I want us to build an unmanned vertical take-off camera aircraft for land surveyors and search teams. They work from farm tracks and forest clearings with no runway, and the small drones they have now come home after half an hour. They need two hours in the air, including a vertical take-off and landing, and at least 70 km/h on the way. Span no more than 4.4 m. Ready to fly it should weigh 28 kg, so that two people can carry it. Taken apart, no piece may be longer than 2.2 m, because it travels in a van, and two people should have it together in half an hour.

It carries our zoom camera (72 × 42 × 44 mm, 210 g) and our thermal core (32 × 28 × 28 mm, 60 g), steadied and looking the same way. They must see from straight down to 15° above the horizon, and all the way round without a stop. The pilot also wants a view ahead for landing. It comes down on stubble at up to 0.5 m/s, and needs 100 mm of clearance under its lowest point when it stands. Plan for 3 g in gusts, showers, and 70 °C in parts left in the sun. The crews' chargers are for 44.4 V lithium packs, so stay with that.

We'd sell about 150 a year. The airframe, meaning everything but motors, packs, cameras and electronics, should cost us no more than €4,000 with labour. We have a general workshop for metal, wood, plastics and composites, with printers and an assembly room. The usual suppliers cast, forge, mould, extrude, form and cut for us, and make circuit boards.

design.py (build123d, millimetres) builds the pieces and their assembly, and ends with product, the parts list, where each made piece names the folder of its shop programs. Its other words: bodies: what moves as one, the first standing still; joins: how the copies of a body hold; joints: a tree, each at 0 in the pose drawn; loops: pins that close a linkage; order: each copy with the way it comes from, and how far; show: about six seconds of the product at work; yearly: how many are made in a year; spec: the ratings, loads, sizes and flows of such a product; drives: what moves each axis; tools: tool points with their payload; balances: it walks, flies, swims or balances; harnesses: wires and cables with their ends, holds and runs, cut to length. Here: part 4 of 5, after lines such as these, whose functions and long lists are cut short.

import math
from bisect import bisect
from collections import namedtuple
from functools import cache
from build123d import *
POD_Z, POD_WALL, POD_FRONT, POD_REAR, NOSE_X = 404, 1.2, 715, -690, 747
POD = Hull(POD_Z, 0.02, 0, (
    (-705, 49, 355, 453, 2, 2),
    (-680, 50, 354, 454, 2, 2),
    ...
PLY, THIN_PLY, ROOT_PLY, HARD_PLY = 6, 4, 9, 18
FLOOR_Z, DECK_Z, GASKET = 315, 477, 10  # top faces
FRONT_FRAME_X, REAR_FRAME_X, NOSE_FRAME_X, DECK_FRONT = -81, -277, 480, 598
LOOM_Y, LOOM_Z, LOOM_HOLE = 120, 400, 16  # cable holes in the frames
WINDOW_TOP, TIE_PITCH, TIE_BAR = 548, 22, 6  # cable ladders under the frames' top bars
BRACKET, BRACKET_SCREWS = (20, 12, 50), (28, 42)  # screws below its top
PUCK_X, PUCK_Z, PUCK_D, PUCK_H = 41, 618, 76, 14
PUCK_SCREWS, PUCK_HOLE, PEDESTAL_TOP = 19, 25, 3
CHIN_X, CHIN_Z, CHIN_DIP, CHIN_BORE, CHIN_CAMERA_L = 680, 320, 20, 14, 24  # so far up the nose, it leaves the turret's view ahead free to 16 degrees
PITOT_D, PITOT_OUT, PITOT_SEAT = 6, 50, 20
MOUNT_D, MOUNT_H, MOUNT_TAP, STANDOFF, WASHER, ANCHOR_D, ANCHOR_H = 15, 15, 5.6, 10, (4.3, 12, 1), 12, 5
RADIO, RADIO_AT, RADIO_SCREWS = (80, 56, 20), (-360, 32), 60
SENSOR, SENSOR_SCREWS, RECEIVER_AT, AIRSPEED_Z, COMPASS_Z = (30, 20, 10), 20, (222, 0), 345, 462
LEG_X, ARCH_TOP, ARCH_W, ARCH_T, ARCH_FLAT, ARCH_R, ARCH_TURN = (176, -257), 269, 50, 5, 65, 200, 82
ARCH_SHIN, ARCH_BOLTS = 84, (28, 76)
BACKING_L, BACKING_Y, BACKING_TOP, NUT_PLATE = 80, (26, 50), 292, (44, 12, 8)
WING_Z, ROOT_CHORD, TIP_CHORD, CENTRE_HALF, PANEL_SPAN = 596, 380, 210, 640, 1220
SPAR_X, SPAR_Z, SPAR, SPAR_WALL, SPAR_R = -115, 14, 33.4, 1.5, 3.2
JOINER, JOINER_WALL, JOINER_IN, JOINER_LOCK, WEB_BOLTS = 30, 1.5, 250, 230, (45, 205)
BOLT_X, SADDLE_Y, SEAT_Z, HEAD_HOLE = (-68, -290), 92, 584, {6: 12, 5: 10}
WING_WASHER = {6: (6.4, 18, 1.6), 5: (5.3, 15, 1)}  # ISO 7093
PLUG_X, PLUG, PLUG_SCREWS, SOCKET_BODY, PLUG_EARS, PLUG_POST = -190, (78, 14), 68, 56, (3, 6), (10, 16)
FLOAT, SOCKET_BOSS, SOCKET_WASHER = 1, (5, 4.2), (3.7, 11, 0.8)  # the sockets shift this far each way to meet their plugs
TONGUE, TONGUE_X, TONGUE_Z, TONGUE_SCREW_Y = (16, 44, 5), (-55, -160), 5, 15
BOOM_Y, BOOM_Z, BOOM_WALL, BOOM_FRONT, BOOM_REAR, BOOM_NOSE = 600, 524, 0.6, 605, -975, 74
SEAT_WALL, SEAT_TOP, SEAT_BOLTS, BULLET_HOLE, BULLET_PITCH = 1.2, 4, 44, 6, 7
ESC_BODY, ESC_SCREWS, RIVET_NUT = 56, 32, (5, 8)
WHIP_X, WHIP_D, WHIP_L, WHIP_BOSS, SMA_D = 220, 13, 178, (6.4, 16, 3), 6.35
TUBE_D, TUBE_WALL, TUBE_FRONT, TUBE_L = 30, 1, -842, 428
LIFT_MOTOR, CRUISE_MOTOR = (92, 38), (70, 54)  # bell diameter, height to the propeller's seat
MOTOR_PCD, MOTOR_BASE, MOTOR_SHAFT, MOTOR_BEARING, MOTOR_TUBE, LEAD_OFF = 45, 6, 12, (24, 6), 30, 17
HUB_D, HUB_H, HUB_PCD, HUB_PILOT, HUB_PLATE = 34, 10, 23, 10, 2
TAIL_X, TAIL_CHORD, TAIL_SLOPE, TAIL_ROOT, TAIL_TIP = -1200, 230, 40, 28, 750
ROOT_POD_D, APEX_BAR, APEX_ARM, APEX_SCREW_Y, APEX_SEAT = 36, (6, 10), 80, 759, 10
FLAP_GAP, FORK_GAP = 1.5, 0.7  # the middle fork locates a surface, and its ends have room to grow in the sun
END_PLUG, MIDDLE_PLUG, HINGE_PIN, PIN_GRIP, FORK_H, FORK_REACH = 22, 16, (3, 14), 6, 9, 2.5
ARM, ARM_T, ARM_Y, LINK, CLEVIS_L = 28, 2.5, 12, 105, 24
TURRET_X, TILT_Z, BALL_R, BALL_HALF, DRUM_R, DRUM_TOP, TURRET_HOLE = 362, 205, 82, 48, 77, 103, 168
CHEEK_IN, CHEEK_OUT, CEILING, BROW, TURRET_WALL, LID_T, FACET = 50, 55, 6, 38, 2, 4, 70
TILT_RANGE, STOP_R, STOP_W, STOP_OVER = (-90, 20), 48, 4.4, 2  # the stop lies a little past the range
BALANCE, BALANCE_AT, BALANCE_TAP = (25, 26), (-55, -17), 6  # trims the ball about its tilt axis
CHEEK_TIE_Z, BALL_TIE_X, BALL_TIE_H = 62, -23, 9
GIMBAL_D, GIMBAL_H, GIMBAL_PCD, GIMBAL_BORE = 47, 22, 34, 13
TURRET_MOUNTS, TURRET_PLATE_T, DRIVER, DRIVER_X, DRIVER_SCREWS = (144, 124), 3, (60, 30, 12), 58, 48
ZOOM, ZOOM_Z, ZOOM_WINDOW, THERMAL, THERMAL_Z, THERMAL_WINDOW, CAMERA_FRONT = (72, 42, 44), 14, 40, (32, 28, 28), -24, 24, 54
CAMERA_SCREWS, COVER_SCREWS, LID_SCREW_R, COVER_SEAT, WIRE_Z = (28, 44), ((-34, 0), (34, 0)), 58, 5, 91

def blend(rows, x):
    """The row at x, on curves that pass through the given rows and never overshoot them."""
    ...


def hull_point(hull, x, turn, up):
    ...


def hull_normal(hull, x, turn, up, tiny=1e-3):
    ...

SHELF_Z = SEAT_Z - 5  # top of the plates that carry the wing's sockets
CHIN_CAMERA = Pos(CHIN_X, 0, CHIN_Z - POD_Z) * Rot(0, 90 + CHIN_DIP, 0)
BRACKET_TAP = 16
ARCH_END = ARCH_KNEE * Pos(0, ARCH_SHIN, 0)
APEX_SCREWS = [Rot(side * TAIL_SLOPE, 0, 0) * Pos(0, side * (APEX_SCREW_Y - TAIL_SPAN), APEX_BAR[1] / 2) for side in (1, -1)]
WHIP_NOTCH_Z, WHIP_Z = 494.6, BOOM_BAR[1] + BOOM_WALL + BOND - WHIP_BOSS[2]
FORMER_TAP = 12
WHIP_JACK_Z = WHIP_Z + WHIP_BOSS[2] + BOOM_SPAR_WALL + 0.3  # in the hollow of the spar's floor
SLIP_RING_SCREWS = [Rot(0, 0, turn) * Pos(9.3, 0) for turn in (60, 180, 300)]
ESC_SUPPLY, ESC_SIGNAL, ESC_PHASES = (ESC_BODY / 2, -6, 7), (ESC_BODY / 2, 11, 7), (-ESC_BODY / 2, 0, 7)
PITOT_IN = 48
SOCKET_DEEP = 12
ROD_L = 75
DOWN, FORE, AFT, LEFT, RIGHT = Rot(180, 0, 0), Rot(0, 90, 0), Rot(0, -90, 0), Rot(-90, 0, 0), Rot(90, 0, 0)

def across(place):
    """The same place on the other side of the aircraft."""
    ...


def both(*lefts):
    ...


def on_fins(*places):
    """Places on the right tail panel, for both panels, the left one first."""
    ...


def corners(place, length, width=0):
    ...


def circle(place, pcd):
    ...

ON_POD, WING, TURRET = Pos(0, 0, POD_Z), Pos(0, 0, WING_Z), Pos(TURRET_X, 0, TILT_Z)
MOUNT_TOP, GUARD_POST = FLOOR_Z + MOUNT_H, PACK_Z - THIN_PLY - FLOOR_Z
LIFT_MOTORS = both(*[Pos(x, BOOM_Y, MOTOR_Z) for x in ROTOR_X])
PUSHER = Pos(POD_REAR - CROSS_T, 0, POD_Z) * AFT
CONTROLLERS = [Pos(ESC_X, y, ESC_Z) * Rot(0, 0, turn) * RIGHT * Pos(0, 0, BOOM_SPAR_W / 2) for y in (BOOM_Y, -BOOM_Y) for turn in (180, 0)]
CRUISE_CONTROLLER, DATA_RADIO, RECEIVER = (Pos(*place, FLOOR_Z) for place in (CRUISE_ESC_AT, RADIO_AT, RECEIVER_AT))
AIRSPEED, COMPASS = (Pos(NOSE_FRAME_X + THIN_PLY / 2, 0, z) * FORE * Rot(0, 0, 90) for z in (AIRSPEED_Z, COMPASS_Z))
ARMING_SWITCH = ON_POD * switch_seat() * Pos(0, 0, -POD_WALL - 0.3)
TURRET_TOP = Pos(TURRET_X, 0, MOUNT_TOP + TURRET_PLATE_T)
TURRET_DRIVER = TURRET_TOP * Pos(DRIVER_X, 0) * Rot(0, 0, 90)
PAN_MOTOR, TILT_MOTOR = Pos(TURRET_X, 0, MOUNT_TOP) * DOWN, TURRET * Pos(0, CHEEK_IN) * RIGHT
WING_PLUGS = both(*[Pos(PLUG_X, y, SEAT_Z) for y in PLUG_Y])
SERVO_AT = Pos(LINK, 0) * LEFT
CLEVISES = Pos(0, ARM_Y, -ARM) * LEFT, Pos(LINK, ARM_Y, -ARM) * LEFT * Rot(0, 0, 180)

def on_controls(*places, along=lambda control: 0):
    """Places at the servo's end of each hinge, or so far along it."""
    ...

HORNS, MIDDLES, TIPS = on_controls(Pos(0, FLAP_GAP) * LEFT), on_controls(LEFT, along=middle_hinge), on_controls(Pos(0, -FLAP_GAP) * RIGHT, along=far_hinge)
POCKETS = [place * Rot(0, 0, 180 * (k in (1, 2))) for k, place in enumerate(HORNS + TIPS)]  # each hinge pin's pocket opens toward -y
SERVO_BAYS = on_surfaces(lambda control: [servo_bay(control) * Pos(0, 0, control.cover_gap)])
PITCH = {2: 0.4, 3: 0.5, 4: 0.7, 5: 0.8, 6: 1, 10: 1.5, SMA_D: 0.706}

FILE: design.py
SIDES = ((1, "Left", 1), (2, "Right", -1))
CONTROLS = ("left aileron", "right aileron", "left ruddervator", "right ruddervator")
ROTORS = ("front left rotor", "rear left rotor", "front right rotor", "rear right rotor")
PROPELLERS = ("Clockwise rotor-1", "Anticlockwise rotor-1", "Anticlockwise rotor-2", "Clockwise rotor-2", "Pusher propeller-1")
FLAPS = [(f"{piece}-{inner}", f"{piece}-{inner + 1}") for piece in ("Aileron", "Ruddervator") for inner in (1, 3)]
SERVO_COVERS = [f"{part} servo cover-{n}" for part in ("Wing", "Tail") for n in (1, 2)]
HORN_PLUGS = ("Horn plug-1", "Mirrored horn plug-1", "Mirrored horn plug-2", "Horn plug-2")


def point(place, x=0, y=0, z=0):
    return [round(v, 4) for v in (place * Pos(x, y, z)).position]


def way(place, x=0, y=0, z=0):
    return [round(v, 6) for v in (place * Pos(x, y, z)).position - place.position]


def some(piece, count, batch=1):
    """The names of a batch of copies."""
    return [f"{piece}-{count * (batch - 1) + k + 1}" for k in range(count)]


def each(number, *pieces):
    return [f"{piece}-{number}" for piece in pieces]


def threads(places, d, depth, male=False, pitch=None):
    return [{"male": male, "d": d, "pitch": pitch or PITCH[d], "from": point(place), "to": point(place, z=depth)} for place in places]


def made(material, finish, *names, **more):
    return {name: {"folder": name.lower().replace(" ", "_"), "material": material, "finish": finish, **more} for name in names}


def unit(name, material, finish, grams, tapped=None, **more):
    return {"bought": name, "material": material, "finish": finish, "grams": grams, **({"threads": tapped} if tapped else {}), **more}


def standard(size, *names, finish="blackened steel"):
    return {name: {"bought": size, "finish": finish} for name in names}


def outrunner(kind, name, size, grams):
    base, stator, bell = grams
    return {f"{kind} motor base": unit(name, "aluminium", "black anodised", base, threads(circle(Pos(), MOTOR_PCD), 4, MOTOR_BASE)),
            f"{kind} motor stator": unit(name, "copper on silicon steel", "copper", stator),
            f"{kind} motor bearing": unit(name, "bearing steel", "steel", 10),
            f"{kind} motor bell": unit(name, "aluminium and steel", "black anodised", bell, threads(circle(Pos(0, 0, size[1]), HUB_PCD), 3, -8))}


WHITE, BLACK = "#eeeef0 paint", "#17171a paint"
SERVO_UNIT = "digital wing servo 15 mm, 7.4 V, steel gears 300:1, ball-raced output, 2.2 N m, with 28 mm arm"
GIMBAL_UNIT = "brushless gimbal motor 4108, 12 V, hollow shaft, own ball bearings and magnetic encoder, 0.25 N m"
SLIP_RING_UNIT = "capsule slip ring 12.8 mm, 18 ways, 2 A"
PIECES = {
    **made("PC", WHITE, "Lower shell", "Upper shell", "Hatch", "Centre top skin", "Centre bottom skin", "Left boom half", "Right boom half",
           *[f"{side} {skin} skin" for side in ("Left", "Right") for skin in ("top", "bottom", "tail top", "tail bottom")]),
    **made("plywood", "birch", "Hatch frame", "Front frame", "Rear frame", "Leg frame", "Nose frame", "Firewall", "Floor", "Deck", "Saddle plate", "Turret shelf", "Cable ladder",
           "Saddle rib", "Pylon rib", "Centre rib", "Root rib", "Joiner rib", "Wing servo rib", "Panel rib", "Wing hinge rib", "Wing cove spar", "Tongue rib", "Tip rib",
           "Pack runner", "Pack divider", "Turret guard", "Pylon shelf", "Tube former", "Tube bung", "Tail servo rib", "Tail middle rib", "Tail hinge rib", "Tail cove spar"),
    **made("spruce", "spruce", "Rail", "Cleat", "Deck beam", "Keel strip"),
    **made("ASA", "#eeeef0 plastic", "Nose cap", "Chin blister", "Latch seat", "Hatch tongue", "Leg pad", "Leg backing", "Left winglet", "Right winglet", "Boom nose",
           "Plug post", "Tail root", "Left apex cap", "Right apex cap", "Horn plug", "Mirrored horn plug", "Middle plug", "End plug", "Aileron", "Ruddervator"),
    **made("ASA", "#17171a plastic", "Pedestal", "Left shoe", "Right shoe", "Yoke", "Cheek cover", "Ball lid"),
    **made("resin", "#17171a plastic", "Camera ball"),  # a tough grade that bears 100 deg C
    **made("foam", "black foam", "Hatch gasket"),  # a soft grade, about 4 kPa as squeezed
    **made("foam", "white foam", "Centre core", "Saddle core", "Left core", "Right core", "Stringer", "Nose strip"),  # a rigid grade
    **made("felt", "grey felt", "Pack pad"),
    **made("phosphor bronze", "bronze", "Hinge bush"),
    **made("rubber", "black rubber", "Sole"),
    **made("FR4", "green", "Flight board", "Power board"),
    **made("aluminium 5052-H32", WHITE, "Wing servo cover", "Tail servo cover"),
    **made("aluminium 7075-T6", BLACK, "Landing arch"),
    **made("aluminium 7075-T6", "aluminium", "Spar web", "Dowel"),
    **made("aluminium 6061-T6", "aluminium", "Avionics tray", "Main spar", "Rear spar", "Joiner", "Tail spar", "Tilt axle", "Tilt pilot", "Tail spigot"),
    **made("aluminium 6063-T6", "aluminium", "Boom spar"),
    **made("aluminium 6061-T6", "black anodised", "Hub plate", "Motor cross", "Saddle sleeve", "Rear saddle sleeve", "Pylon sleeve", "Rear pylon sleeve"),
    **made("aluminium 6061-T6", WHITE, "Motor seat", "Tail tube"),
    **made("aluminium 6061-T6", "aluminium", "Wing bracket",
           threads=threads([Pos()], 6, -BRACKET_TAP) + threads([Pos(-BRACKET[0] / 2, 0, -drop) * FORE for drop in BRACKET_SCREWS], 4, BRACKET[0])),
    **made("aluminium 6061-T6", "aluminium", "Front pylon former", "Rear pylon former", threads=threads([Pos(0, 0, SEAT_Z - BOOM_Z)], 5, -FORMER_TAP)),
    **made("aluminium 6061-T6", "aluminium", "Tip tongue", threads=threads([Pos(0, side * TONGUE_SCREW_Y, -TONGUE[2] / 2) for side in (1, -1)], 3, TONGUE[2])),
    **made("aluminium 6061-T6", "aluminium", "Nut plate", threads=threads(corners(Pos(), ARCH_BOLTS[0]), 5, -NUT_PLATE[2])),
    **made("aluminium 6061-T6", "aluminium", "Turret plate", threads=threads(SLIP_RING_SCREWS, 2, TURRET_PLATE_T)),
    **made("aluminium 7075-T6", "aluminium", "Apex plate", threads=threads(APEX_SCREWS, 3, -APEX_BAR[1])),
    **made("brass C360", "brass", "Balance weight", threads=threads([Pos()], 3, BALANCE_TAP)),

    **outrunner("Lift", "brushless outrunner motor 8322, 120 KV, 50 V, 3 kW, two 6901 bearings", LIFT_MOTOR, (70, 310, 210)),
    **outrunner("Cruise", "brushless outrunner motor 6135, 170 KV, 50 V, 2 kW, two 6901 bearings", CRUISE_MOTOR, (55, 290, 195)),
    "Clockwise rotor": unit("carbon propeller 28 x 9.2, clockwise", "carbon fibre", "#26282c plastic", 90),
    "Anticlockwise rotor": unit("carbon propeller 28 x 9.2, anticlockwise", "carbon fibre", "#26282c plastic", 90),
    "Pusher propeller": unit("carbon propeller 20 x 12", "carbon fibre", "#26282c plastic", 70),
    "Motor controller": unit("brushless motor controller 50 V 80 A, sensorless, with opto-isolated input, heat sink, input capacitors and sockets", "aluminium", "black anodised", 110),
    "Servo case": unit(SERVO_UNIT, "aluminium", "black anodised", 38),
    "Servo arm": unit(SERVO_UNIT, "aluminium", "aluminium", 4),
    "Clevis": unit("aluminium clevis M3, for an M2 pin screw", "aluminium", "aluminium", 1.4,
                   threads([Pos(CLEVIS_L, 0) * AFT], 3, 10) + threads([Pos(0, 0, -3.5)], 2, 2.1)),
    "Battery pack": unit("semi-solid lithium-ion battery pack 12S, 44.4 V 30 Ah, with protection, fuse, thermistor and SB50 socket", "lithium cells", "#2b4f8a plastic", 5250),
    "Battery strap": unit("hook-and-loop strap 25 x 400", "fabric", "black fabric", 9, flexible=True),
    "Seam strip": unit("glass-epoxy joining tape 20 x 0.4, off the roll", "glass fibre", "#d8dcc8 plastic", 21, flexible=True),
    **{f"{place} seal": unit("EPDM sponge cord 3 mm", "foam", "black foam", grams) for place, grams in (("Hatch", 5), ("Saddle", 4))},
    "Tray damper": unit("silicone gel damper 9 x 15, 0.6 N/mm, two M3 holes", "silicone and brass", "#4a78c0 plastic", 2, threads([Pos(), Pos(0, 0, MOUNT_H) * DOWN], 3, 5)),
    "Guard post": unit("aluminium hexagon spacer M3 x 25, tapped through", "aluminium", "aluminium", 1.3, threads([Pos(), Pos(0, 0, GUARD_POST) * DOWN], 3, GUARD_POST / 2)),
    "Rivet nut": unit("blind rivet nut M3, low head", "mild steel", "zinc steel", 0.8, threads([Pos()], 3, -RIVET_NUT[1])),
    "Whip spacer": unit("nylon spacer 6.4 x 16 x 3", "nylon", "white plastic", 0.6),
    "Horn bush": unit("brass bush 2.1 x 3 x 2.5", "brass", "brass", 0.08),
    "Rubber mount": unit("soft silicone anti-vibration mount 15 x 15, 8 N/mm, two M4 holes", "silicone rubber and steel", "black rubber", 7,
                         threads([Pos(), Pos(0, 0, MOUNT_H) * DOWN], 4, MOUNT_TAP)),
    "Standoff": unit("brass hexagon spacer M3 x 10, tapped through", "brass", "brass", 1.76, threads([Pos(), Pos(0, 0, STANDOFF) * DOWN], 3, STANDOFF / 2)),
    "Arming switch": unit("sealed locking toggle switch, two poles, M6 bush", "steel and plastic", "steel", 7, threads([Pos()], 6, 9, True, 0.75)),
    "Data radio": unit("data and video radio 2.4 GHz, 12 V 6 W, two antenna ports", "aluminium", "grey anodised", 110),
    "Receiver": unit("pilot's receiver 5 V, serial output, built-in aerial", "plastic", "black plastic", 10),
    "Airspeed sensor": unit("differential pressure sensor 5 V, I2C", "plastic", "black plastic", 8, threads(corners(Pos(), SENSOR_SCREWS), 3, 6)),
    "Compass": unit("compass module 5 V, I2C", "plastic", "black plastic", 6, threads(corners(Pos(), SENSOR_SCREWS), 3, 6)),
    "Pitot": unit("pitot-static probe 6 x 98", "aluminium", "aluminium", 8),
    "Navigation antenna": unit("satellite receiver and compass puck 76 mm, 5 V, with lead", "plastic", "black plastic", 70, threads(both(Pos(0, PUCK_SCREWS / 2)), 3, 6)),
    "Landing camera": unit("bullet camera 14 mm, 12 V", "aluminium", "black anodised", 9),
    "Whip antenna": unit("whip antenna 2.4 GHz, SMA", "glass fibre", "white plastic", 22, threads([Pos()], SMA_D, -8)),
    "Whip jack": unit("SMA bulkhead jack, right angle", "brass", "gold", 6, threads([Pos()], SMA_D, WHIP_Z - WHIP_JACK_Z - 7, True)),
    "Wing plug": unit("blind-mate plug, 4 x 60 A, coax and 10 signal contacts", "plastic", "black plastic", 34),
    "Wing socket": unit("floating blind-mate socket, 4 x 60 A, coax and 10 signal contacts", "plastic", "black plastic", 26,
                        threads(corners(Pos(), PLUG_SCREWS), 3, SHELF_Z - SEAT_Z - SOCKET_BOSS[1])),
    "Servo plug": unit("blind-mate plug 12 mm, 3 x 5 A", "plastic", "black plastic", 2),
    "Servo socket": unit("blind-mate socket 12 mm, 3 x 5 A", "plastic", "black plastic", 2),
    "Turret driver": unit("two-axis gimbal driver with video interface, 12 V", "aluminium", "grey anodised", 40, threads(corners(Pos(), DRIVER_SCREWS), 3, 6)),
    "Gimbal stator": unit(GIMBAL_UNIT, "aluminium and steel", "black anodised", 75, threads(circle(Pos(), GIMBAL_PCD), 3, 6)),
    "Gimbal rotor": unit(GIMBAL_UNIT, "aluminium and steel", "black anodised", 50, threads(circle(Pos(0, 0, GIMBAL_H), GIMBAL_PCD), 3, -5.6)),
    "Slip ring": unit(SLIP_RING_UNIT, "plastic", "black plastic", 8),
    "Slip ring rotor": unit(SLIP_RING_UNIT, "plastic", "black plastic", 3),
    "Zoom camera": unit("zoom block camera 20x, 12 V, with inertial sensor", "aluminium", "black anodised", 210,
                        threads([Pos(x, -ZOOM[1] / 2) * LEFT for x in CAMERA_SCREWS], 3, 5)),
    "Thermal camera": unit("thermal camera core 640 x 512, 12 V", "aluminium", "black anodised", 60,
                           threads([Pos(x, -THERMAL[1] / 2) * LEFT for x in CAMERA_SCREWS], 3, 5)),
    "Zoom window": unit("coated glass window 40 x 2", "glass", "clear", 6),
    "Thermal window": unit("germanium window 24 x 2", "germanium", "#30343c plastic", 5),
    "Thumb screw": unit("knurled screw M4 x 12, low collar, stainless", "stainless steel", "steel", 8, threads([Pos()], 4, -12, True)),
    **{f"{host} washer": unit(f"large or penny washer ISO7093 M{size}, {d} x {thickness}, zinc steel", "mild steel", "zinc steel", grams) for host, size, (_, d, thickness), grams in (
        ("Bracket", 4, WASHER, 0.77), ("Saddle", 6, WING_WASHER[6], 2.8), ("Pylon", 5, WING_WASHER[5], 1.2), ("Socket", 3.5, SOCKET_WASHER, 0.53))},
    **{f"{host} nut": unit("bonded anchor nut M3, self-locking, base 12", "stainless steel", "steel", 1.4, threads([Pos()], 3, ANCHOR_H)) for host in ("Floor", "Firewall", "Skin")},

    # Screws in tapped metal have a locking patch, which their standards' names leave out
    **standard("BEARING 6802", "Tilt bearing inner", "Tilt bearing outer", finish="steel"),
    **standard("ISO2338 3x14", "Hinge pin", finish="steel"),
    **standard(f"ROD M3x{ROD_L}", "Pushrod", finish="steel"),
    **standard("INSERT M3x5", "Yoke insert", finish="brass"),
    **standard("INSERT M4x8", "Latch insert", finish="brass"),
    **standard("CLINCH M5", "Joiner nut"),
    **standard("ISO4035 M6x0.75", "Switch nut"),
    **standard("ISO10511 M3", "Servo nut", "Seat nut"),
    **standard("ISO10511 M4", "Web nut", "Tail nut"),
    **standard("TAPPING 2.9x9.5", "Lid screw"),
    **standard("TAPPING 2.9x16", "Floor screw", "Plug screw"),
    **standard("TAPPING 2.2x4.5", "Keeper screw"),
    **standard("ISO7380 M3x6", "Board screw", "Tray screw", "Winglet screw"),
    **standard("ISO7380 M3x8", "Deck screw", "Damper screw", "Socket screw", "Gimbal screw", "Axle screw", "Servo cover screw"),
    **standard("ISO7380 M3x8", "Module screw", "Antenna screw", finish="stainless steel"),  # not magnetic, for the compasses
    **standard("ISO7380 M3x10", "Yoke screw", "Cover screw", "Stop screw", "Guard screw"),
    **standard("ISO7380 M3x14", "Cross screw"),
    **standard("ISO7380 M3x20", "Receiver screw"),
    **standard("ISO7380 M3x30", "Controller screw", "Seat bolt"),
    **standard("ISO7380 M4x8", "Mount screw", "Cruise motor screw"),
    **standard("ISO7380 M4x16", "Bracket screw"),
    **standard("ISO7380 M5x8", "Joiner screw"),
    **standard("ISO7380 M5x30", "Arch screw"),
    **standard("ISO4762 M2x4", "Slip ring screw"),
    **standard("ISO4762 M2x8", "Clevis screw"),
    **standard("ISO4762 M3x8", "Camera screw"),
    **standard("ISO4762 M3x12", "Servo screw", "Apex screw"),
    **standard("ISO4762 M3x18", "Hub screw"),
    **standard("ISO4762 M3x30", "Equipment screw"),
    **standard("ISO4762 M4x10", "Web bolt", "Lift motor screw"),
    **standard("ISO4762 M4x40", "Spigot bolt"),
    **standard("ISO4762 M4x45", "Tail bolt"),  # shear pins in thin tube: their lock nuts are only snugged
    **standard("ISO4762 M5x40", "Rear pylon bolt"),
    **standard("ISO4762 M5x50", "Pylon bolt"),
    **standard("ISO4762 M6x40", "Rear wing bolt"),
    **standard("ISO4762 M6x50", "Wing bolt"),
}

# ---------------------------------------------------------------- Bodies, joints and drives

BODIES, JOINTS, LOOPS, DRIVES = {"airframe": ["Lower shell-1"]}, [], [], []


def hinge(name, on, place, copies, limits=None):
    """A body of that name, which turns about the z of its place."""
    BODIES[name] = copies
    JOINTS.append({"name": name, "type": "hinge", "on": on, "moves": name, "at": point(place), "axis": way(place, z=1), **({"range": limits} if limits else {})})


def drive(joint, by, rated, peak, speed):
    DRIVES.append({"joint": joint, "by": by, "rated": rated, "peak": peak, "speed": speed, "brake": False})


for n, name in enumerate(ROTORS, 1):
    hinge(name, "airframe", LIFT_MOTORS[n - 1], [PROPELLERS[n - 1], *each(n, "Lift motor bell", "Hub plate"), *some("Hub screw", 4, n)])
    drive(name, each(n, "Lift motor stator", "Lift motor bell"), 2.9, 4.5, 4600 * 6)  # the hover takes 2.75 N m
hinge("pusher", "airframe", PUSHER * DOWN, [PROPELLERS[4], "Cruise motor bell-1", "Hub plate-5", *some("Hub screw", 4, 5)])
drive("pusher", each(1, "Cruise motor stator", "Cruise motor bell"), 1.5, 3, 7000 * 6)

# Arm and horn are equally long, so each surface turns as far as its servo
for n, (name, throw) in enumerate(zip(CONTROLS, (20, 20, 25, 25)), 1):
    horn_pin, arm_pin = on_controls(*CLEVISES)[2 * n - 2:2 * n]
    hinge(name, "airframe", HORNS[n - 1], [*FLAPS[n - 1], HORN_PLUGS[n - 1], *each(n, "Middle plug", "End plug", "Horn bush", "Hinge pin", "Keeper screw"),
                                           *each(n + 4, "Hinge pin", "Keeper screw"), f"Hinge pin-{n + 8}"], [-throw, throw])
    hinge(f"{name} servo", "airframe", on_controls(SERVO_AT)[n - 1], [f"Servo arm-{n}"])
    hinge(f"{name} rod", f"{name} servo", arm_pin, [f"Pushrod-{n}", *some("Clevis", 2, n), *some("Clevis screw", 2, n)])
    LOOPS.append({"between": [f"{name} rod", name], "at": point(horn_pin), "axis": way(horn_pin, z=1)})
    drive(name, each(n, "Servo case", "Servo arm"), 0.8, 2.2, 400)

hinge("turret pan", "airframe", PAN_MOTOR * DOWN, [*each(1, "Yoke", "Gimbal rotor", "Slip ring rotor", "Tilt axle", "Tilt pilot", "Tilt bearing inner", "Stop screw"), "Gimbal stator-2",
                                                   *some("Yoke screw", 8), *some("Yoke insert", 7), *some("Cheek cover", 2), *some("Cover screw", 4), *some("Axle screw", 2)])
hinge("turret tilt", "turret pan", TURRET * RIGHT, [*each(1, "Camera ball", "Ball lid", "Tilt bearing outer", "Zoom camera", "Thermal camera", "Zoom window", "Thermal window"),
                                                    "Gimbal rotor-2", "Balance weight-1", *some("Gimbal screw", 4, 2), *some("Lid screw", 3), *some("Camera screw", 5)],
      list(TILT_RANGE))
for n, name in enumerate(("turret pan", "turret tilt"), 1):
    drive(name, each(n, "Gimbal stator", "Gimbal rotor"), 0.12, 0.25, 120)

# ---------------------------------------------------------------- Joins

JOINS = []


def join(hosts, copies, how="glue"):
    JOINS.extend([copy, host, how] for host in hosts for copy in copies)


join(["Lower shell-1", "Upper shell-1"], each(1, "Front frame", "Rear frame", "Leg frame", "Nose frame", "Firewall", "Nose cap") + some("Seam strip", 2))
join(["Lower shell-1"], [*each(1, "Upper shell", "Turret shelf", "Chin blister"), *some("Leg pad", 2), *some("Leg backing", 4)])
join(["Upper shell-1"], each(1, "Deck", "Latch seat", "Pedestal", "Hatch seal", "Saddle seal"))
join(each(1, "Front frame", "Rear frame", "Leg frame", "Turret shelf", "Floor"), some("Rail", 2))
join(["Nose frame-1"], ["Turret shelf-1"])
join(["Front frame-1"], ["Cable ladder-1"])
join(["Rear frame-1"], ["Cable ladder-2"])
join(each(1, "Front frame", "Rear frame"), ["Saddle plate-1"])
join(["Deck-1"], [*each(1, "Leg frame", "Nose frame"), *some("Hatch gasket", 2), *some("Cleat", 4), "Cleat-6", *some("Pack pad", 2), *some("Deck beam", 2), *some("Pack runner", 4)])
join(["Floor-1"], [*some("Pack runner", 4), "Pack divider-1", *some("Floor nut", 6)])
join(["Turret guard-1"], ["Cleat-5"])
join(["Firewall-1"], some("Firewall nut", 4))
for n, frame in enumerate(("Leg frame", "Leg frame", "Rear frame", "Rear frame"), 1):
    join([f"Leg backing-{n}"], [f"{frame}-1", f"Rail-{2 - n % 2}", f"Nut plate-{n}"])
join(["Hatch frame-1"], each(1, "Hatch", "Hatch tongue"))
join(["Latch seat-1"], ["Latch insert-1"], "press")  # set with heat
join(["Nose cap-1"], ["Pitot-1"])  # silicone, which lets go for service
join(["Chin blister-1"], ["Landing camera-1"])  # silicone too
join(each(1, "Centre top skin", "Centre bottom skin", "Main spar", "Rear spar"), [*some("Saddle rib", 2), *some("Pylon rib", 2), *some("Centre rib", 4)])
join(each(1, "Centre top skin", "Centre bottom skin", "Main spar"), [*some("Centre core", 4), "Saddle core-1"])
join(["Centre bottom skin-1"], ["Centre top skin-1", *some("Stringer", 4)])
join(["Camera ball-1"], each(1, "Zoom window", "Thermal window", "Tilt bearing outer"))
join(["Yoke-1"], some("Yoke insert", 7), "press")  # set with heat
join(["Tilt axle-1"], ["Tilt bearing inner-1"])  # weak retaining compound, which lets go for service
join(["Yoke-1"], ["Tilt pilot-1"])  # the same compound
join(["Yoke-1"], ["Slip ring rotor-1"])  # a bead of soft silicone carries it round
for n in range(1, 9):  # threadlocker, which still lets the rod be set and taken off
    join([f"Clevis-{n}"], [f"Clevis screw-{n}", f"Pushrod-{(n + 1) // 2}"])
for n, (inner, outer) in enumerate(FLAPS, 1):
    join([f"Middle plug-{n}"], [inner, outer, f"Hinge pin-{n + 8}"])
    join([inner, f"Horn bush-{n}"], [HORN_PLUGS[n - 1]])
    join([outer], [f"End plug-{n}"])
for n, side, _ in SIDES:
    wing_skins, tail_skins = each(1, f"{side} top skin", f"{side} bottom skin"), each(1, f"{side} tail top skin", f"{side} tail bottom skin")
    halves = each(n, "Left boom half", "Right boom half")
    for first, second in (wing_skins, tail_skins, halves):
        join([first], [second])
    join([f"Landing arch-{n}"], each(n, "Left shoe", "Right shoe"))
    join([f"Left shoe-{n}"], [f"Sole-{n}"])
    join([f"Right shoe-{n}"], [f"Sole-{n + 2}"])
    for k, kind in enumerate(("Saddle", "Pylon")):
        join([f"{kind} rib-{n}"], [*each(n, f"{kind} sleeve", f"Rear {kind.lower()} sleeve"), *some(f"{kind} washer", 2, n), *some("Plug post", 2, 2 * n - 1 + k)])
    join([f"Centre rib-{n + 2}"], [f"Servo socket-{n}"])
    join(wing_skins, each(n, "Root rib", "Joiner rib", "Wing servo rib", "Panel rib", "Wing hinge rib", "Wing cove spar", "Tongue rib", "Tip rib"))
    join([*wing_skins, f"Spar web-{n}"], [f"{side} core-1"])
    join([f"Spar web-{n}"], each(n, "Joiner", "Tongue rib"))
    join([f"Joiner-{n}"], [f"Joiner nut-{n}"], "press")  # clinched over a horn in the tube's end
    join([f"Root rib-{n}"], each(n, "Joiner", "Dowel", "Servo plug"))
    join(each(n, "Tongue rib", "Tip rib"), some("Tip tongue", 2, n))
    join(halves, each(n, "Boom spar", "Keel strip", "Boom nose", "Front pylon former", "Rear pylon former", "Pylon shelf", "Tube former"))
    join([f"Boom spar-{n}"], [*some("Motor seat", 2, n), *each(n, "Front pylon former", "Rear pylon former", "Keel strip", "Tail spigot", "Whip jack")])
    join([f"Boom spar-{n}"], some("Rivet nut", 4, n), "crimp")
    join(["Leg frame-1"], [f"Battery strap-{n}"], "tie")  # drawn tight over the packs and closed by hook and loop
    join([f"Pylon shelf-{n}"], each(n, "Front pylon former", "Rear pylon former"))
    join([f"Tail tube-{n}"], each(n, "Tail spigot", "Tube former"))
    join([f"Tube bung-{n}"], [f"Tail tube-{n}", f"Servo socket-{n + 2}"])
    join(tail_skins, each(n, "Tail cove spar", "Tail middle rib", "Nose strip"))
    join(wing_skins[1:], [f"Spar web-{n}", *some("Skin nut", 2, n)])
    join(tail_skins[1:], some("Skin nut", 2, n + 2))
    join([*tail_skins, f"Tail spar-{n}"], [f"{side} apex cap-1", *each(n, "Tail root", "Tail servo rib", "Tail hinge rib")])
    join([f"Tail root-{n}"], [f"Servo plug-{n + 2}"])
    for pin, rib in enumerate(("Wing servo rib", "Tail servo rib", "Wing hinge rib", "Tail hinge rib")):
        join([f"{rib}-{n}"], [f"Hinge bush-{2 * pin + n}"])

# ---------------------------------------------------------------- Order of assembly

ABOVE, BELOW, AHEAD, BEHIND, PORT, STARBOARD = [0, 0, 1], [0, 0, -1], [1, 0, 0], [-1, 0, 0], [0, 1, 0], [0, -1, 0]


def put(copies, source=None, travel=60, **more):
    return {"put": [copies] if isinstance(copies, str) else copies, **({"from": source, "travel": travel} if source else {}), **more}


def group(name, steps, *arrival, **more):
    """Steps that build something aside, and the step that brings it in."""
    return [{"group": name, "steps": steps}, put(f"@{name}", *arrival, **more)]


def motor_parts(kind, n):
    return [*each(n, f"{kind} motor base", f"{kind} motor stator", f"{kind} motor bell"), *some(f"{kind} motor bearing", 2, n)]


def control_ways(n):
    """Outward and inward along a control surface's hinge, and aft."""
    return way(HORNS[n - 1], z=1), way(HORNS[n - 1], z=-1), way(HORNS[n - 1], x=-1)


def servo_steps(n, rib):
    outward, inward, _ = control_ways(n)
    return [put(rib), put(each(n, "Servo case", "Servo arm"), outward), put(some("Servo screw", 2, n), outward), put(some("Servo nut", 2, n), inward)]


def flap_steps(n):
    outward, inward, aft = control_ways(n)
    (rear, front), (inner, outer), out_of_bay = some("Clevis", 2, n), FLAPS[n - 1], way(SERVO_BAYS[n - 1], z=1)
    surface = [put(f"Middle plug-{n}"), put(f"Hinge pin-{n + 8}", outward), put(inner, inward), put(outer, outward), put(HORN_PLUGS[n - 1], inward),
               put(f"Horn bush-{n}", inward), put(f"End plug-{n}", outward)]
    pins = [step for k, plug in ((n, POCKETS[n - 1]), (n + 4, POCKETS[n + 3])) for step in (
        put(f"Hinge pin-{k}", path=[way(plug, z=PIN_GRIP + FLAP_GAP + THIN_PLY + 0.3), way(plug, y=-30)]), put(f"Keeper screw-{k}", way(plug, y=-1), 30))]
    return [put(some("Skin nut", 2, n), [-v for v in out_of_bay]), put(SERVO_COVERS[n - 1], out_of_bay), put(some("Servo cover screw", 2, n), out_of_bay),
            put(f"Hinge bush-{n}", path=[way(HORNS[n - 1], z=10), way(HORNS[n - 1], x=-90)]),
            put(f"Hinge bush-{n + 4}", path=[way(TIPS[n - 1], z=10), way(TIPS[n - 1], x=-90)]),
            *group(CONTROLS[n - 1], surface, aft, 90), *pins,
            *group(f"{CONTROLS[n - 1]} rod", [put(f"Pushrod-{n}"), put(rear, aft), put(front, [-v for v in aft])], way(on_controls(Pos())[n - 1], z=-1)),
            put(some("Clevis screw", 2, n), outward, 15)]


def pod_steps():
    frames = [
        put("Floor-1"), put("Leg frame-1", AHEAD, 120), put("Front frame-1", BEHIND, 400), put("Rear frame-1", BEHIND, 200), put(some("Rail", 2), AHEAD, 620),
        put(some("Floor screw", 6), ABOVE), put([*some("Pack runner", 4), "Pack divider-1"], ABOVE, 300), put(some("Floor nut", 6), BELOW),
        put(["Wing bracket-1", "Wing bracket-3"], AHEAD), put(["Wing bracket-2", "Wing bracket-4"], BEHIND),
        *[put(some(piece, 2, k) + some(piece, 2, k + 2), source) for piece in ("Bracket washer", "Bracket screw") for k, source in ((1, BEHIND), (2, AHEAD))],
        put([*some("Tray damper", 4), "Data radio-1", "Receiver-1", "Motor controller-5"], ABOVE, 300), put(some("Equipment screw", 4) + some("Receiver screw", 2), ABOVE),
        put(some("Damper screw", 4), BELOW),
        *group("avionics", [put("Avionics tray-1"), put(some("Standoff", 4), ABOVE), put(some("Board screw", 4, 3), BELOW), put("Flight board-1", ABOVE),
                            put(some("Board screw", 4), ABOVE)], ABOVE, 300),
        put(some("Tray screw", 4), ABOVE), put(some("Cable ladder", 2), AHEAD)]
    deck = [put("Deck-1"), put([*some("Standoff", 4, 2), "Cleat-6"], ABOVE), put(some("Deck screw", 4) + some("Cleat", 4) + some("Pack pad", 2), BELOW),
            put(["Power board-1", *some("Deck beam", 2)], ABOVE), put(some("Board screw", 4, 2), ABOVE)]
    return [
        put("Lower shell-1"), put(some("Seam strip", 2), ABOVE), put(some("Leg backing", 4), ABOVE, 150), put(some("Nut plate", 4), ABOVE, 150),
        put("Arming switch-1", path=[way(ARMING_SWITCH, z=-30), [0, 0, 100]]), put("Switch nut-1", way(ARMING_SWITCH, z=1)),
        *group("frames", frames, ABOVE, 200),
        *group("turret shelf", [put("Turret shelf-1"), put(some("Rubber mount", 4) + some("Guard post", 4), ABOVE),
                                put(some("Mount screw", 4, 2) + some("Guard screw", 4), BELOW)], ABOVE, 300),
        *group("nose frame", [put("Nose frame-1"), put(each(1, "Airspeed sensor", "Compass"), AHEAD), put(some("Module screw", 2) + some("Module screw", 2, 3), BEHIND)], ABOVE, 300),
        *group("firewall", [put("Firewall-1"), put(some("Firewall nut", 4), AHEAD)], ABOVE, 250),
        *group("cruise drive", [put("Motor cross-1"), put(motor_parts("Cruise", 1), BEHIND), put(some("Cruise motor screw", 4), AHEAD)], BEHIND), put(some("Cross screw", 4), BEHIND),
        *group("chin", [put("Chin blister-1"), put("Landing camera-1", way(CHIN_CAMERA, z=1))], BELOW, 80),
        *group("deck", deck, path=[[0, 0, 10], [30, 0, 0], [0, 0, 150]]),
        *group("saddle", [put("Saddle plate-1"), put(["Wing socket-1", "Wing socket-3"], ABOVE),
                          *[put(some(piece, 2, 1) + some(piece, 2, 3), BELOW) for piece in ("Socket washer", "Socket screw")]], ABOVE),
        *group("upper shell", [put("Upper shell-1"), *group("latch", [put("Latch seat-1"), put("Latch insert-1", ABOVE)], BELOW, 200),
                               put("Pedestal-1", ABOVE), put("Navigation antenna-1", ABOVE), put(some("Antenna screw", 2), BELOW, 220)], ABOVE, 220),
        put(each(1, "Hatch seal", "Saddle seal"), ABOVE, 160),
        put("Nose cap-1", AHEAD), put("Pitot-1", AHEAD), put(some("Hatch gasket", 2), ABOVE, 160), put(some("Leg pad", 2), BELOW),
        *[step for n in (1, 2) for step in group(f"arch {n}", [put(f"Landing arch-{n}"), put(f"Left shoe-{n}", way(ARCH_END, y=1), 80),
                                                               put(f"Right shoe-{n}", way(across(ARCH_END), y=-1), 80), put([f"Sole-{n}", f"Sole-{n + 2}"], BELOW)], BELOW)],
        put(some("Arch screw", 8), BELOW)]


def turret_steps():
    lid = [put("Ball lid-1"), put(each(2, "Gimbal stator", "Gimbal rotor"), PORT), put(some("Gimbal screw", 4, 2), STARBOARD)]
    ball = [put("Camera ball-1"), put(each(1, "Tilt bearing inner", "Tilt bearing outer"), STARBOARD), put(each(1, "Zoom camera", "Thermal camera"), path=[[-14, 0, 0], [0, 100, 0]]),
            put("Balance weight-1", path=[[8, 0, 0], [0, 100, 0]]), put(some("Camera screw", 5), STARBOARD),
            put(each(1, "Zoom window", "Thermal window"), AHEAD), *group("lid", lid, PORT), put(some("Lid screw", 3), PORT)]
    return [put("Yoke-1"), put([*some("Yoke insert", 2), "Yoke insert-7"], PORT), put(some("Yoke insert", 6)[2:], STARBOARD),
            put(each(1, "Gimbal stator", "Gimbal rotor"), ABOVE), put(some("Yoke screw", 4), BELOW, 180),
            *group("turret plate", [put("Turret plate-1"), put("Turret driver-1", ABOVE), put(some("Module screw", 2, 2), BELOW)], ABOVE),
            put(some("Gimbal screw", 4), ABOVE), put(each(1, "Slip ring", "Slip ring rotor"), ABOVE), put(some("Slip ring screw", 3), ABOVE),
            *group("ball", ball, BELOW, 180), put("Tilt pilot-1", PORT), put("Tilt axle-1", STARBOARD),
            put([*some("Yoke screw", 4, 2), "Stop screw-1"], PORT), put(some("Axle screw", 2), STARBOARD),
            put("Cheek cover-1", PORT), put("Cheek cover-2", STARBOARD), put(some("Cover screw", 2), PORT), put(some("Cover screw", 2, 2), STARBOARD)]


def centre_wing_steps():
    steps = [put("Main spar-1")]
    for n, side, sign in SIDES:
        outside, inside = [0, sign, 0], [0, -sign, 0]
        for k, kind in enumerate(("Saddle", "Pylon")):
            plug = 2 * n - 1 + k
            rib = [put(f"{kind} rib-{n}"), put(each(n, f"{kind} sleeve", f"Rear {kind.lower()} sleeve"), BELOW), put(some(f"{kind} washer", 2, n), ABOVE),
                   put(some("Plug post", 2, plug), inside), put(f"Wing plug-{plug}", BELOW), put(some("Plug screw", 2, plug), BELOW)]
            steps += [*group(f"{side} {kind} rib".lower(), rib, outside, CENTRE_HALF), put(f"Centre rib-{2 * k + n}", outside, CENTRE_HALF)]
        steps.append(put(f"Servo socket-{n}", outside))
    return [*steps, put("Rear spar-1", PORT, 2 * CENTRE_HALF + 20),
            *group("centre bottom skin", [put("Centre bottom skin-1"), put(some("Stringer", 4), ABOVE)], BELOW),
            put([*some("Centre core", 4), "Saddle core-1"], ABOVE), put("Centre top skin-1", ABOVE)]


def boom_steps(n):
    fin = on_fins(Pos())[n - 1]
    steps = [put(f"Boom spar-{n}"), put(f"Front pylon former-{n}", AHEAD, 700), put(f"Rear pylon former-{n}", BEHIND, 600), put(f"Keel strip-{n}", BELOW),
             put(f"Whip jack-{n}", path=[[0, 0, BOOM_Z - WHIP_JACK_Z + 1.2], [0, -40, 0]]),
             *group(f"tail tube {n}", [put(f"Tail spigot-{n}"), put(f"Tail tube-{n}", BEHIND), put(f"Tube former-{n}", BEHIND, TUBE_L), put(f"Tube bung-{n}", BEHIND),
                                       put(f"Servo socket-{n + 2}", BEHIND), put(f"Spigot bolt-{n}", way(fin, z=1)), put(f"Tail nut-{n}", way(fin, z=-1))], BEHIND, 90)]
    for k, near, far in ((2 * n - 1, PORT, STARBOARD), (2 * n, STARBOARD, PORT)):
        steps += [*group(f"{ROTORS[k - 1]} motor", [put(f"Motor seat-{k}"), put(motor_parts("Lift", k), ABOVE), put(some("Lift motor screw", 4, k), BELOW)], ABOVE),
                  put(some("Seat bolt", 2, k) + some("Rivet nut", 2, k), near), put(some("Seat nut", 2, k), far),
                  put(f"Motor controller-{k}", near), put(some("Controller screw", 2, k), near)]
    return [*steps,
            *group(f"pylon socket {n}", [put(f"Pylon shelf-{n}"), put(f"Wing socket-{2 * n}", ABOVE), put(some("Socket washer", 2, 2 * n), BELOW),
                                         put(some("Socket screw", 2, 2 * n), BELOW)], ABOVE),
            put(f"Left boom half-{n}", PORT, 80), put(f"Right boom half-{n}", STARBOARD, 80), put(f"Boom nose-{n}", AHEAD),
            put(f"Whip spacer-{n}", BELOW), put(f"Whip antenna-{n}", BELOW)]

def panel_steps(n, side, sign):
    outside, inside = [0, sign, 0], [0, -sign, 0]
    spar = [put(f"Joiner-{n}"), put(f"Joiner nut-{n}", path=[[0, 0, 5], [0, -40 * sign, 0]]), put(f"Spar web-{n}", AHEAD), put(some("Web bolt", 2, n), BEHIND),
            put(some("Web nut", 2, n), AHEAD), put(f"Root rib-{n}", inside, JOINER_IN + 30), put(each(n, "Dowel", "Servo plug"), inside)]
    return [put(f"{side} bottom skin-1"), *group(f"panel spar {n}", spar, ABOVE), put(each(n, "Joiner rib", "Panel rib", "Wing hinge rib", "Tongue rib", "Tip rib"), ABOVE),
            *group(f"wing servo {n}", servo_steps(n, f"Wing servo rib-{n}"), ABOVE), put(f"Wing cove spar-{n}", ABOVE), put(some("Tip tongue", 2, n), outside),
            *flap_steps(n), put(f"{side} core-1", ABOVE), put(f"{side} top skin-1", ABOVE), put(f"{side} winglet-1", outside), put(some("Winglet screw", 2, n), ABOVE)]


def fin_steps(n, side, sign):
    fin = on_fins(Pos())[n - 1]
    over, under, tip = way(fin, z=1), way(fin, z=-1), way(fin, y=-sign)
    return [put(f"Tail root-{n}"), put(f"Servo plug-{n + 2}", AHEAD, 120), put(f"Tail spar-{n}", tip),
            *group(f"tail servo {n}", servo_steps(n + 2, f"Tail servo rib-{n}"), tip, TAIL_TIP), put(f"Tail hinge rib-{n}", tip, 100), put(f"{side} apex cap-1", tip),
            put(f"{side} tail bottom skin-1", under), put(f"Tail middle rib-{n}", over), put(f"Tail cove spar-{n}", over),
            *flap_steps(n + 2), put(f"Nose strip-{n}", over), put(f"{side} tail top skin-1", over)]


def tail_steps():
    left, right = on_fins(Pos())
    return [put("Apex plate-1"), *group("left fin", fin_steps(*SIDES[0]), way(left, y=1), 110), put("Apex screw-1", way(left, z=1)),
            *group("right fin", fin_steps(*SIDES[1]), way(right, y=-1), 110), put("Apex screw-2", way(right, z=1))]


ORDER = [*pod_steps(), *group("turret", turret_steps(), ABOVE, 550), put(some("Mount screw", 4), ABOVE, 320),
         *group("guard", [put("Turret guard-1"), put("Cleat-5", ABOVE)], path=[[0, 0, 20], [-50, 0, 0], [0, 0, 300]]), put(some("Guard screw", 4, 2), ABOVE, 320),
         *group("centre wing", centre_wing_steps(), ABOVE, 80), put(some("Wing bolt", 2) + some("Rear wing bolt", 2), ABOVE, 80)]
for n, side, sign in SIDES:
    ORDER += [*group(f"{side.lower()} boom", boom_steps(n), BELOW, 80), put(each(n, "Pylon bolt", "Rear pylon bolt"), ABOVE, 80),
              *group(f"{side.lower()} panel", panel_steps(n, side, sign), [0, sign, 0], JOINER_IN + 30), put(f"Joiner screw-{n}", BELOW)]
ORDER += group("tail", tail_steps(), BEHIND, 120)
for n, fin in enumerate(on_fins(Pos()), 1):
    ORDER += [put(f"Tail bolt-{n}", way(fin, z=1)), put(f"Tail nut-{n + 2}", way(fin, z=-1))]
ORDER += [*[put(pack, path=[[195, 0, 0], [0, 0, 320]]) for pack in some("Battery pack", 2)], put(some("Battery strap", 2), in_place="threaded"),
          *group("hatch", [put("Hatch-1"), put("Hatch frame-1", BELOW), put("Hatch tongue-1", BELOW)], path=[[16, 0, 0], [0, 0, 200]]),
          put("Thumb screw-1", ABOVE), put(list(PROPELLERS[:4]), ABOVE), put(some("Hub plate", 4), ABOVE), put(some("Hub screw", 16), ABOVE),
          put(PROPELLERS[4], BEHIND), put("Hub plate-5", BEHIND), put(some("Hub screw", 4, 5), BEHIND)]


# ---------------------------------------------------------------- Wiring
# 44.4 V: two matched packs, charged as a pair, through the pack leads and the power board's shunts; 135 A in the transition, 250 A for seconds
#     27 A in the hover (56 A peak) to each lift controller, by a 50 A fuse and a pair of its own (feed, wing supply, boom supply); 35 A (57 A) in its phases
#     25 A in the climb to the cruise controller, by a 50 A fuse and the cruise feed; 20 A in level flight
#     two hours take 7 Ah for four minutes of hover, 39 Ah on the wing and 2 Ah for the avionics, and leave a fifth of the 60 Ah
# Six 5 A converters, each behind a fuse of its own, feed the flight board by the board link:
# 12 V: data radio (radio lead) and turret driver (left loom)
#     the driver runs the pan motor and its encoder (pan lead), the landing camera, and through the slip ring the tilt motor, its encoder and both cameras
# 7.4 V, four times: one servo each, 1.2 A and 3 A stalled (pod and wing signals, tail, aileron and rudder leads)
# 5 V, backed up from a servo rail: logic, navigation antenna, airspeed sensor and compass (left loom), receiver (right loom)
# The arming switch (arming lead) cuts the supply of all five controllers and blocks their throttle lines; the pilot's receiver stops the motors from afar.
# A soft start on the power board fills its capacitors through 47 ohms; after arming, the flight board holds the throttle at zero for 3 s.
# There are no brakes or fans.

HARNESSES = []
LIFT_AMPS, PHASE_AMPS, CRUISE_AMPS, SERVO_AMPS = 27, 35, 25, 1.2
PACK_AMPS = (4 * LIFT_AMPS + CRUISE_AMPS + 2) / 2
SERVOS = ("AILERON_L", "RUDDER_L", "AILERON_R", "RUDDER_R")
LINK_NETS = ("+5V", "CURRENT", "+12V", *[f"+7V4_{servo}" for servo in SERVOS], "SAFE", "+5V", "VOLTAGE", *["GND"] * 6)
ARMING_NETS = ("GATE", "GND", "SAFE", "+5V")
POWER_PINS, POWER_PITCH, SIGNAL_PINS, SIGNAL_PITCH, COAX_PIN = PLUG_X + 12.5, 6, PLUG_X - 9, 1.8, PLUG_X - 22  # one row along each wing plug and socket
SOCKET_BACK, PLUG_BACK, WING_LOOM_Z = SEAT_Z - SOCKET_DEEP, SEAT_Z + SOCKET_DEEP, WING_Z + SPAR_Z
PHASES = (("U", "yellow"), ("V", "blue"), ("W", "orange"))
COAX = [{"kind": "RG178 coax", "d": 1.8, "from": "a", "to": "b"}]


def harness(name, after, ends, runs, wires=(), holds=None, **more):
    HARNESSES.append({"name": name, "after": after, "ends": ends, "holds": holds or {}, "runs": runs, "wires": list(wires), **more})


def end(copy, by, place, out, row=None, **more):
    return {"on": copy, "by": by, "at": list(place), "out": out, **({"row": row} if row else {}), **more}


def on_power(reference, **more):
    return {"board": "Power board-1", "ref": reference, **more}


def on_flight(reference):
    return {"board": "Flight board-1", "ref": reference}


def on_controller(n, plug, mouth, **more):
    place = [*CONTROLLERS, CRUISE_CONTROLLER][n - 1]
    return end(f"Motor controller-{n}", plug, point(place, *mouth), way(place, x=math.copysign(1, mouth[0])), way(place, y=1), **more)


def phase_ends(n, base, place):
    """Three 4 mm gold bullet plugs in a controller, and three in its motor's base."""
    gold = {"pitch": BULLET_PITCH, "mm2": 4, "amps": 60}
    return {"a": on_controller(n, "bullet", ESC_PHASES, **gold), "b": end(base, "bullet", point(place), way(place, z=-1), way(place, x=1), **gold)}


def contacts(half, n, middle, pitch=0, count=1, pins=None, **more):
    """Solder cups on the back of a wing plug or socket: all of a group, or these pins of it."""
    y, (z, out) = WING_PLUGS[n - 1].position.Y, (PLUG_BACK, ABOVE) if half == "plug" else (SOCKET_BACK, BELOW)
    cups = {str(pin): [round(middle + (pin - (count + 1) / 2) * pitch, 2), y, z] for pin in pins or range(1, count + 1)}
    centre = sum(cup[0] for cup in cups.values()) / len(cups)
    return end(f"Wing {half}-{n}", "solder", (centre, y, z), out, AHEAD, **({"pins": cups} if pitch else {}), **more)


POWER_CUPS, SIGNAL_CUPS = (POWER_PINS, POWER_PITCH, 4), (SIGNAL_PINS, SIGNAL_PITCH, 10)


def tied(copy, place, along):
    return {"tie": copy, "at": list(place), "along": along}


def on_ladder(n, bar, radius):
    return tied(f"Cable ladder-{n}", ((FRONT_FRAME_X, REAR_FRAME_X)[n - 1] + 12, bar * TIE_PITCH, WINDOW_TOP - THIN_PLY - radius), BEHIND)


def stuck(copy, place, along, by="tape"):
    return {"by": by, "on": copy, "at": list(place), "along": along}


def on_flank(x, sign, dip, radius):
    """Taped inside the lower shell, so many degrees under its seam."""
    spot, normal = (find(POD, x, math.radians(dip), -1) for find in (hull_point, hull_normal))
    x, y, drop = spot - normal * (POD_WALL + radius)
    return stuck("Lower shell-1", point(ON_POD, x, sign * y, -drop), AHEAD)


def cores(first, second, size, *nets, start=1, other=1):
    """Wires between pins in turn; a net is its name, or its name and amps."""
    wires = []
    for k, net in enumerate(nets):
        name, amps = (net, 0.02) if isinstance(net, str) else net
        colour = "red" if "+" in name else "black" if name in ("GND", "MOTOR-") else ("white", "yellow", "green", "blue", "orange", "violet")[k % 6]
        wires.append([name, f"{first}.{start + k}", f"{second}.{other + k}", f"{size} {colour}", amps])
    return wires


def feed(first, second, motor, amps=LIFT_AMPS, **pins):
    return cores(first, second, "AWG12 silicone", ("MOTOR-", amps), (f"{motor}+", amps), **pins)


def phases(size, amps):
    return [[net, f"a.{k}", f"b.{k}", f"{size} {colour}", amps] for k, (net, colour) in enumerate(PHASES, 1)]


def servo_nets(signal):
    return (f"+7V4_{signal}", SERVO_AMPS), ("GND", SERVO_AMPS), signal


def wing_nets(hand):
    return *servo_nets(f"AILERON_{hand}"), *servo_nets(f"RUDDER_{hand}"), f"FRONT_{hand}", "GND", f"REAR_{hand}", "GND"


def servo_wires(second, signal, **pins):
    return cores("a", second, "AWG24 PTFE", *servo_nets(signal), **pins)


def gimbal_wires():
    return phases("AWG28 PTFE", 0.8) + cores("a", "b", "AWG28 PTFE", "+3V3", "ANGLE", "GND", start=4, other=4)


def pod_wiring():
    link = [(net, {"+5V": 0.35, "+12V": 1.7}.get(net, SERVO_AMPS)) if net[0] in "+G" else net for net in LINK_NETS]
    harness("Board link", "@saddle", {"a": on_power("J10"), "b": on_flight("J1")}, [{"via": ["a", 65, [-40, -24, 533], "t", 220, [-120, -22, 500], "b"], "cover": "braid"}],
            cores("a", "b", "AWG24 silicone", *link), {"t": on_ladder(1, -1, 3.8)})
    harness("Arming lead", "@saddle", {"a": on_power("J11"), "b": end("Arming switch-1", "lead", point(ARMING_SWITCH, z=-14), way(ARMING_SWITCH, z=-1), way(ARMING_SWITCH, x=1), pitch=2)},
            [{"via": ["a", 255, [-20, 70, 505], [15, 98, 480], [30, 120, 400], "t", 285, [LEG_X[0], LOOM_Y, LOOM_Z - 3], "u", 210, [NOSE_FRAME_X, 78, 385], "v", 155, [610, 35, 385], "b"],
              "cover": "twisted"}],
            cores("a", "b", "AWG26 PTFE", *ARMING_NETS), {"t": on_flank(90, 1, 14, 1.5), "u": on_flank(360, 1, 7, 1.5), "v": on_flank(540, 1, 14, 1.5)})
    harness("Cruise feed", "@saddle", {"a": on_power("J9", keyed="each lead reaches its own socket only"), "b": on_controller(5, "XT60", ESC_SUPPLY)},
            [{"via": ["a", 150, [30, 0, 541], "t", 205, "u", 280, [-312, -12, 500], [-290, -41, 350], "b"], "cover": "twisted"}], feed("a", "b", "CRUISE", CRUISE_AMPS),
            {"t": on_ladder(1, 0, 5), "u": on_ladder(2, 0, 5)})
    harness("Cruise phases", "@saddle", phase_ends(5, "Cruise motor base-1", PUSHER * Pos(-LEAD_OFF, 0) * Rot(0, 0, 90)),
            [["a", 160, "t", 190, [-620, 0, 400], "b"]], phases("AWG14 silicone", 27), {"t": stuck("Lower shell-1", (-550, 0, blend(POD.rows, -550)[1] + 7), [-1, 0, 0.3])})
    harness("Cruise signal", "@saddle", {"a": on_flight("J4"), "b": on_controller(5, "JST PH 2", ESC_SIGNAL)},
            [{"via": ["a", 135, [-255, -26, 368], "b"], "cover": "twisted"}], cores("a", "b", "AWG26 silicone", "CRUISE", "GND"))
    harness("Radio lead", "@saddle", {"a": on_flight("J5"), "b": end("Data radio-1", "JST GH 6", point(DATA_RADIO, RADIO[0] / 2, 0, RADIO[2] / 2), AHEAD, PORT)},
            [{"via": ["a", 115, [-255, 28, 366], "b"], "cover": "twisted"}],
            cores("a", "b", "AWG26 silicone", ("+12V", 0.5), ("GND", 0.5), "RADIO_TX", "RADIO_RX", "VIDEO", "GND"))
    harness("Right loom", "@saddle", {"a": on_flight("J9"), "b": end("Receiver-1", "JST GH 3", (RECEIVER_AT[0], -SENSOR[1] / 2, FLOOR_Z + 6), STARBOARD, AHEAD)},
            [{"via": ["a", 270, [FRONT_FRAME_X, -LOOM_Y, LOOM_Z], "t", 325, [LEG_X[0], -LOOM_Y, LOOM_Z], [212, -115, 360], [222, -85, 329], "b"], "cover": "twisted"}],
            cores("a", "b", "AWG26 silicone", ("+5V", 0.1), "PILOT", ("GND", 0.1)), {"t": on_flank(40, -1, 8, 1.5)})
    harness("Left loom", "@saddle", {"a": on_flight("J6"), "c": on_flight("J8"),
                                     "b": end("Turret driver-1", "JST PH 6", point(TURRET_DRIVER, DRIVER[0] / 2, 0, 6), PORT, AHEAD, after="@turret"),
                                     "d": end("Airspeed sensor-1", "JST GH 4", point(AIRSPEED, SENSOR[0] / 2, 0, 6), PORT, ABOVE)},
            [["a", 55, "y"], ["c", 60, "y"], {"via": ["y", 215, [FRONT_FRAME_X, LOOM_Y, LOOM_Z], "t", 320, [LEG_X[0], LOOM_Y, LOOM_Z + 3], "u"], "cover": "braid"},
             ["u", 160, [410, 90, 350], "b"], {"via": ["u", 220, [440, 100, 360], [NOSE_FRAME_X, 60, AIRSPEED_Z], [494, 45, AIRSPEED_Z], "d"], "cover": "braid"}],
            cores("a", "b", "AWG26 silicone", ("+12V", 1.2), ("GND", 1.2), "TURRET_TX", "TURRET_RX", "VIDEO", "GND") + cores("c", "d", "AWG26 silicone", "+5V", "SCL", "SDA", "GND"),
            {"y": {"at": [-140, 70, 385], "along": [0.3, 1, 0.4]}, "t": on_flank(40, 1, 8, 3), "u": on_flank(340, 1, 14, 3)})
    harness("Compass lead", "Module screw-1", {key: end(f"{piece}-1", "JST GH 4", point(place, -SENSOR[0] / 2, 0, 6), STARBOARD, ABOVE, keyed="all sockets of the bus are alike")
                                               for key, piece, place in (("a", "Airspeed sensor", AIRSPEED), ("b", "Compass", COMPASS))},
            [{"via": ["a", 165, point(AIRSPEED, -40, 0, 8), "b"], "cover": "twisted"}], cores("a", "b", "AWG28 PTFE", "+5V", "SCL", "SDA", "GND"))
    harness("Navigation lead", "@upper shell", {"a": on_flight("J7"), "b": end("Navigation antenna-1", "lead", (PUCK_X, 0, PUCK_Z), BELOW, PORT, pitch=0.9)},
            [{"via": ["b", 180, [PUCK_X, 0, 580], [20, 20, 552], "t", 230, [-120, 22, 500], "a"], "cover": "braid"}],
            cores("a", "b", "AWG28 PTFE", ("+5V", 0.15), "NAV_TX", "NAV_RX", "SCL", "SDA", ("GND", 0.15)), {"t": on_ladder(1, 1, 2)})
    for name, nipple, out, z, length, bend in (("Total", (NOSE_X - PITOT_IN, 0, POD_Z), BEHIND, 5, 225, [640, 0, 398]),
                                               ("Static", (NOSE_X - PITOT_IN + 4, 0, POD_Z - PITOT_D / 2), BELOW, -5, 235, [680, 0, 378])):
        harness(f"{name} pressure hose", "Pitot-1", {"a": end("Pitot-1", "fitting", nipple, out),
                                                     "b": end("Airspeed sensor-1", "fitting", (point(AIRSPEED, z=SENSOR[2])[0], 0, AIRSPEED_Z + z), AHEAD)},
                [["a", length, bend, "b"]], cables=[{"kind": "PU hose 3x2", "d": 3, "from": "a", "to": "b"}])


def turret_wiring():
    camera = ON_POD * CHIN_CAMERA
    harness("Landing camera lead", "@turret", {"a": end("Landing camera-1", "lead", point(camera, z=-CHIN_CAMERA_L), way(camera, z=-1), PORT, pitch=0.9),
                                               "b": end("Turret driver-1", "JST GH 3", point(TURRET_DRIVER, -DRIVER[0] / 2, 0, 6), STARBOARD, AHEAD)},
            [{"via": ["a", 275, [622, -14, 332], [NOSE_FRAME_X, -60, AIRSPEED_Z], [432, -58, 342], "b"], "cover": "twisted"}],
            cores("a", "b", "AWG28 PTFE", ("+12V", 0.1), "LANDING_VIDEO", ("GND", 0.1)))
    harness("Pan lead", "Slip ring-1", {"a": end("Turret driver-1", "JST GH 6", point(TURRET_DRIVER, -20, DRIVER[1] / 2, 4), BEHIND, PORT),
                                        "b": end("Gimbal stator-1", "lead", (TURRET_X, -GIMBAL_D / 2, MOUNT_TOP - 4), STARBOARD, AHEAD, pitch=0.9)},
            [["a", 66, [385, -32, 336], [368, -42, 332], "b"]], gimbal_wires())
    zoom, thermal = ((("+12V", amps), ("GND", amps), f"{kind}_VIDEO", f"{kind}_DATA") for kind, amps in (("ZOOM", 0.4), ("THERMAL", 0.1)))
    harness("Slip ring lead", "Slip ring-1", {"a": end("Turret driver-1", "JST SH 14", point(TURRET_DRIVER, 8, DRIVER[1] / 2, 3), BEHIND, PORT),
                                              "b": end("Slip ring-1", "lead", point(TURRET_TOP, 12, 0, 1.4), AHEAD, PORT, pitch=0.7)},
            [["a", 31, "b"]], gimbal_wires() + cores("a", "b", "AWG30 PTFE", *zoom, *thermal, start=7, other=7))
    harness("Tilt lead", "Axle screw-1", {"a": end("Slip ring rotor-1", "lead", point(TURRET, 0, 4, WIRE_Z), PORT, AHEAD, pitch=0.8),
                                          "b": end("Gimbal stator-2", "JST SH 6", point(TURRET, 0, CHEEK_IN, GIMBAL_PCD / 2), PORT, AHEAD, fitted_in_place=True)},
            [["a", 90, point(TURRET, 0, CHEEK_OUT, WIRE_Z), "g", 55, point(TURRET, 0, CHEEK_OUT + 6, 24), "b"]], gimbal_wires(),
            {"g": tied("Yoke-1", point(TURRET, 0, CHEEK_OUT + 1.5, CHEEK_TIE_Z), BELOW)})
    inline = point(TURRET, 0, -CHEEK_OUT - 3, 40)  # the slip ring's tail and the cameras' leads meet under the cheek cover
    harness("Slip ring tail", "Axle screw-1", {"a": end("Slip ring rotor-1", "lead", point(TURRET, 0, -4, WIRE_Z), STARBOARD, AHEAD, pitch=0.8),
                                               "b": end("Yoke-1", "JST SH 8", inline, ABOVE, AHEAD, mates="Camera leads.a", fitted_in_place=True)},
            [["a", 85, point(TURRET, 0, -CHEEK_OUT, WIRE_Z), "g", 21, "b"]], cores("a", "b", "AWG30 PTFE", *zoom, *thermal),
            {"g": tied("Yoke-1", point(TURRET, 0, -CHEEK_OUT - 1.5, CHEEK_TIE_Z), BELOW)})
    harness("Camera leads", "Axle screw-1", {"a": end("Yoke-1", "JST SH 8", inline, BELOW, AHEAD, mates="Slip ring tail.b", fitted_in_place=True),
                                             "b": end("Zoom camera-1", "lead", point(TURRET, CAMERA_FRONT - ZOOM[0], -10, ZOOM_Z), BEHIND, ABOVE, pitch=0.8),
                                             "c": end("Thermal camera-1", "lead", point(TURRET, CAMERA_FRONT - THERMAL[0], -6, THERMAL_Z), BEHIND, ABOVE, pitch=0.8)},
            [["a", 88, point(TURRET, 0, -68, 14), point(TURRET, 0, -CHEEK_OUT), point(TURRET, 0, -40), point(TURRET, -9, -35), "h"],
             ["h", 55, point(TURRET, -37, -23, 8), "b"], ["h", 100, point(TURRET, -36, -23, -14), "c"]],
            cores("a", "b", "AWG30 PTFE", *zoom) + cores("a", "c", "AWG30 PTFE", *thermal, start=5),
            {"h": {**tied("Camera ball-1", point(TURRET, BALL_TIE_X, BALL_TIE_H + 1.5 - BALL_HALF), BEHIND), "after": "Camera screw-1"}})
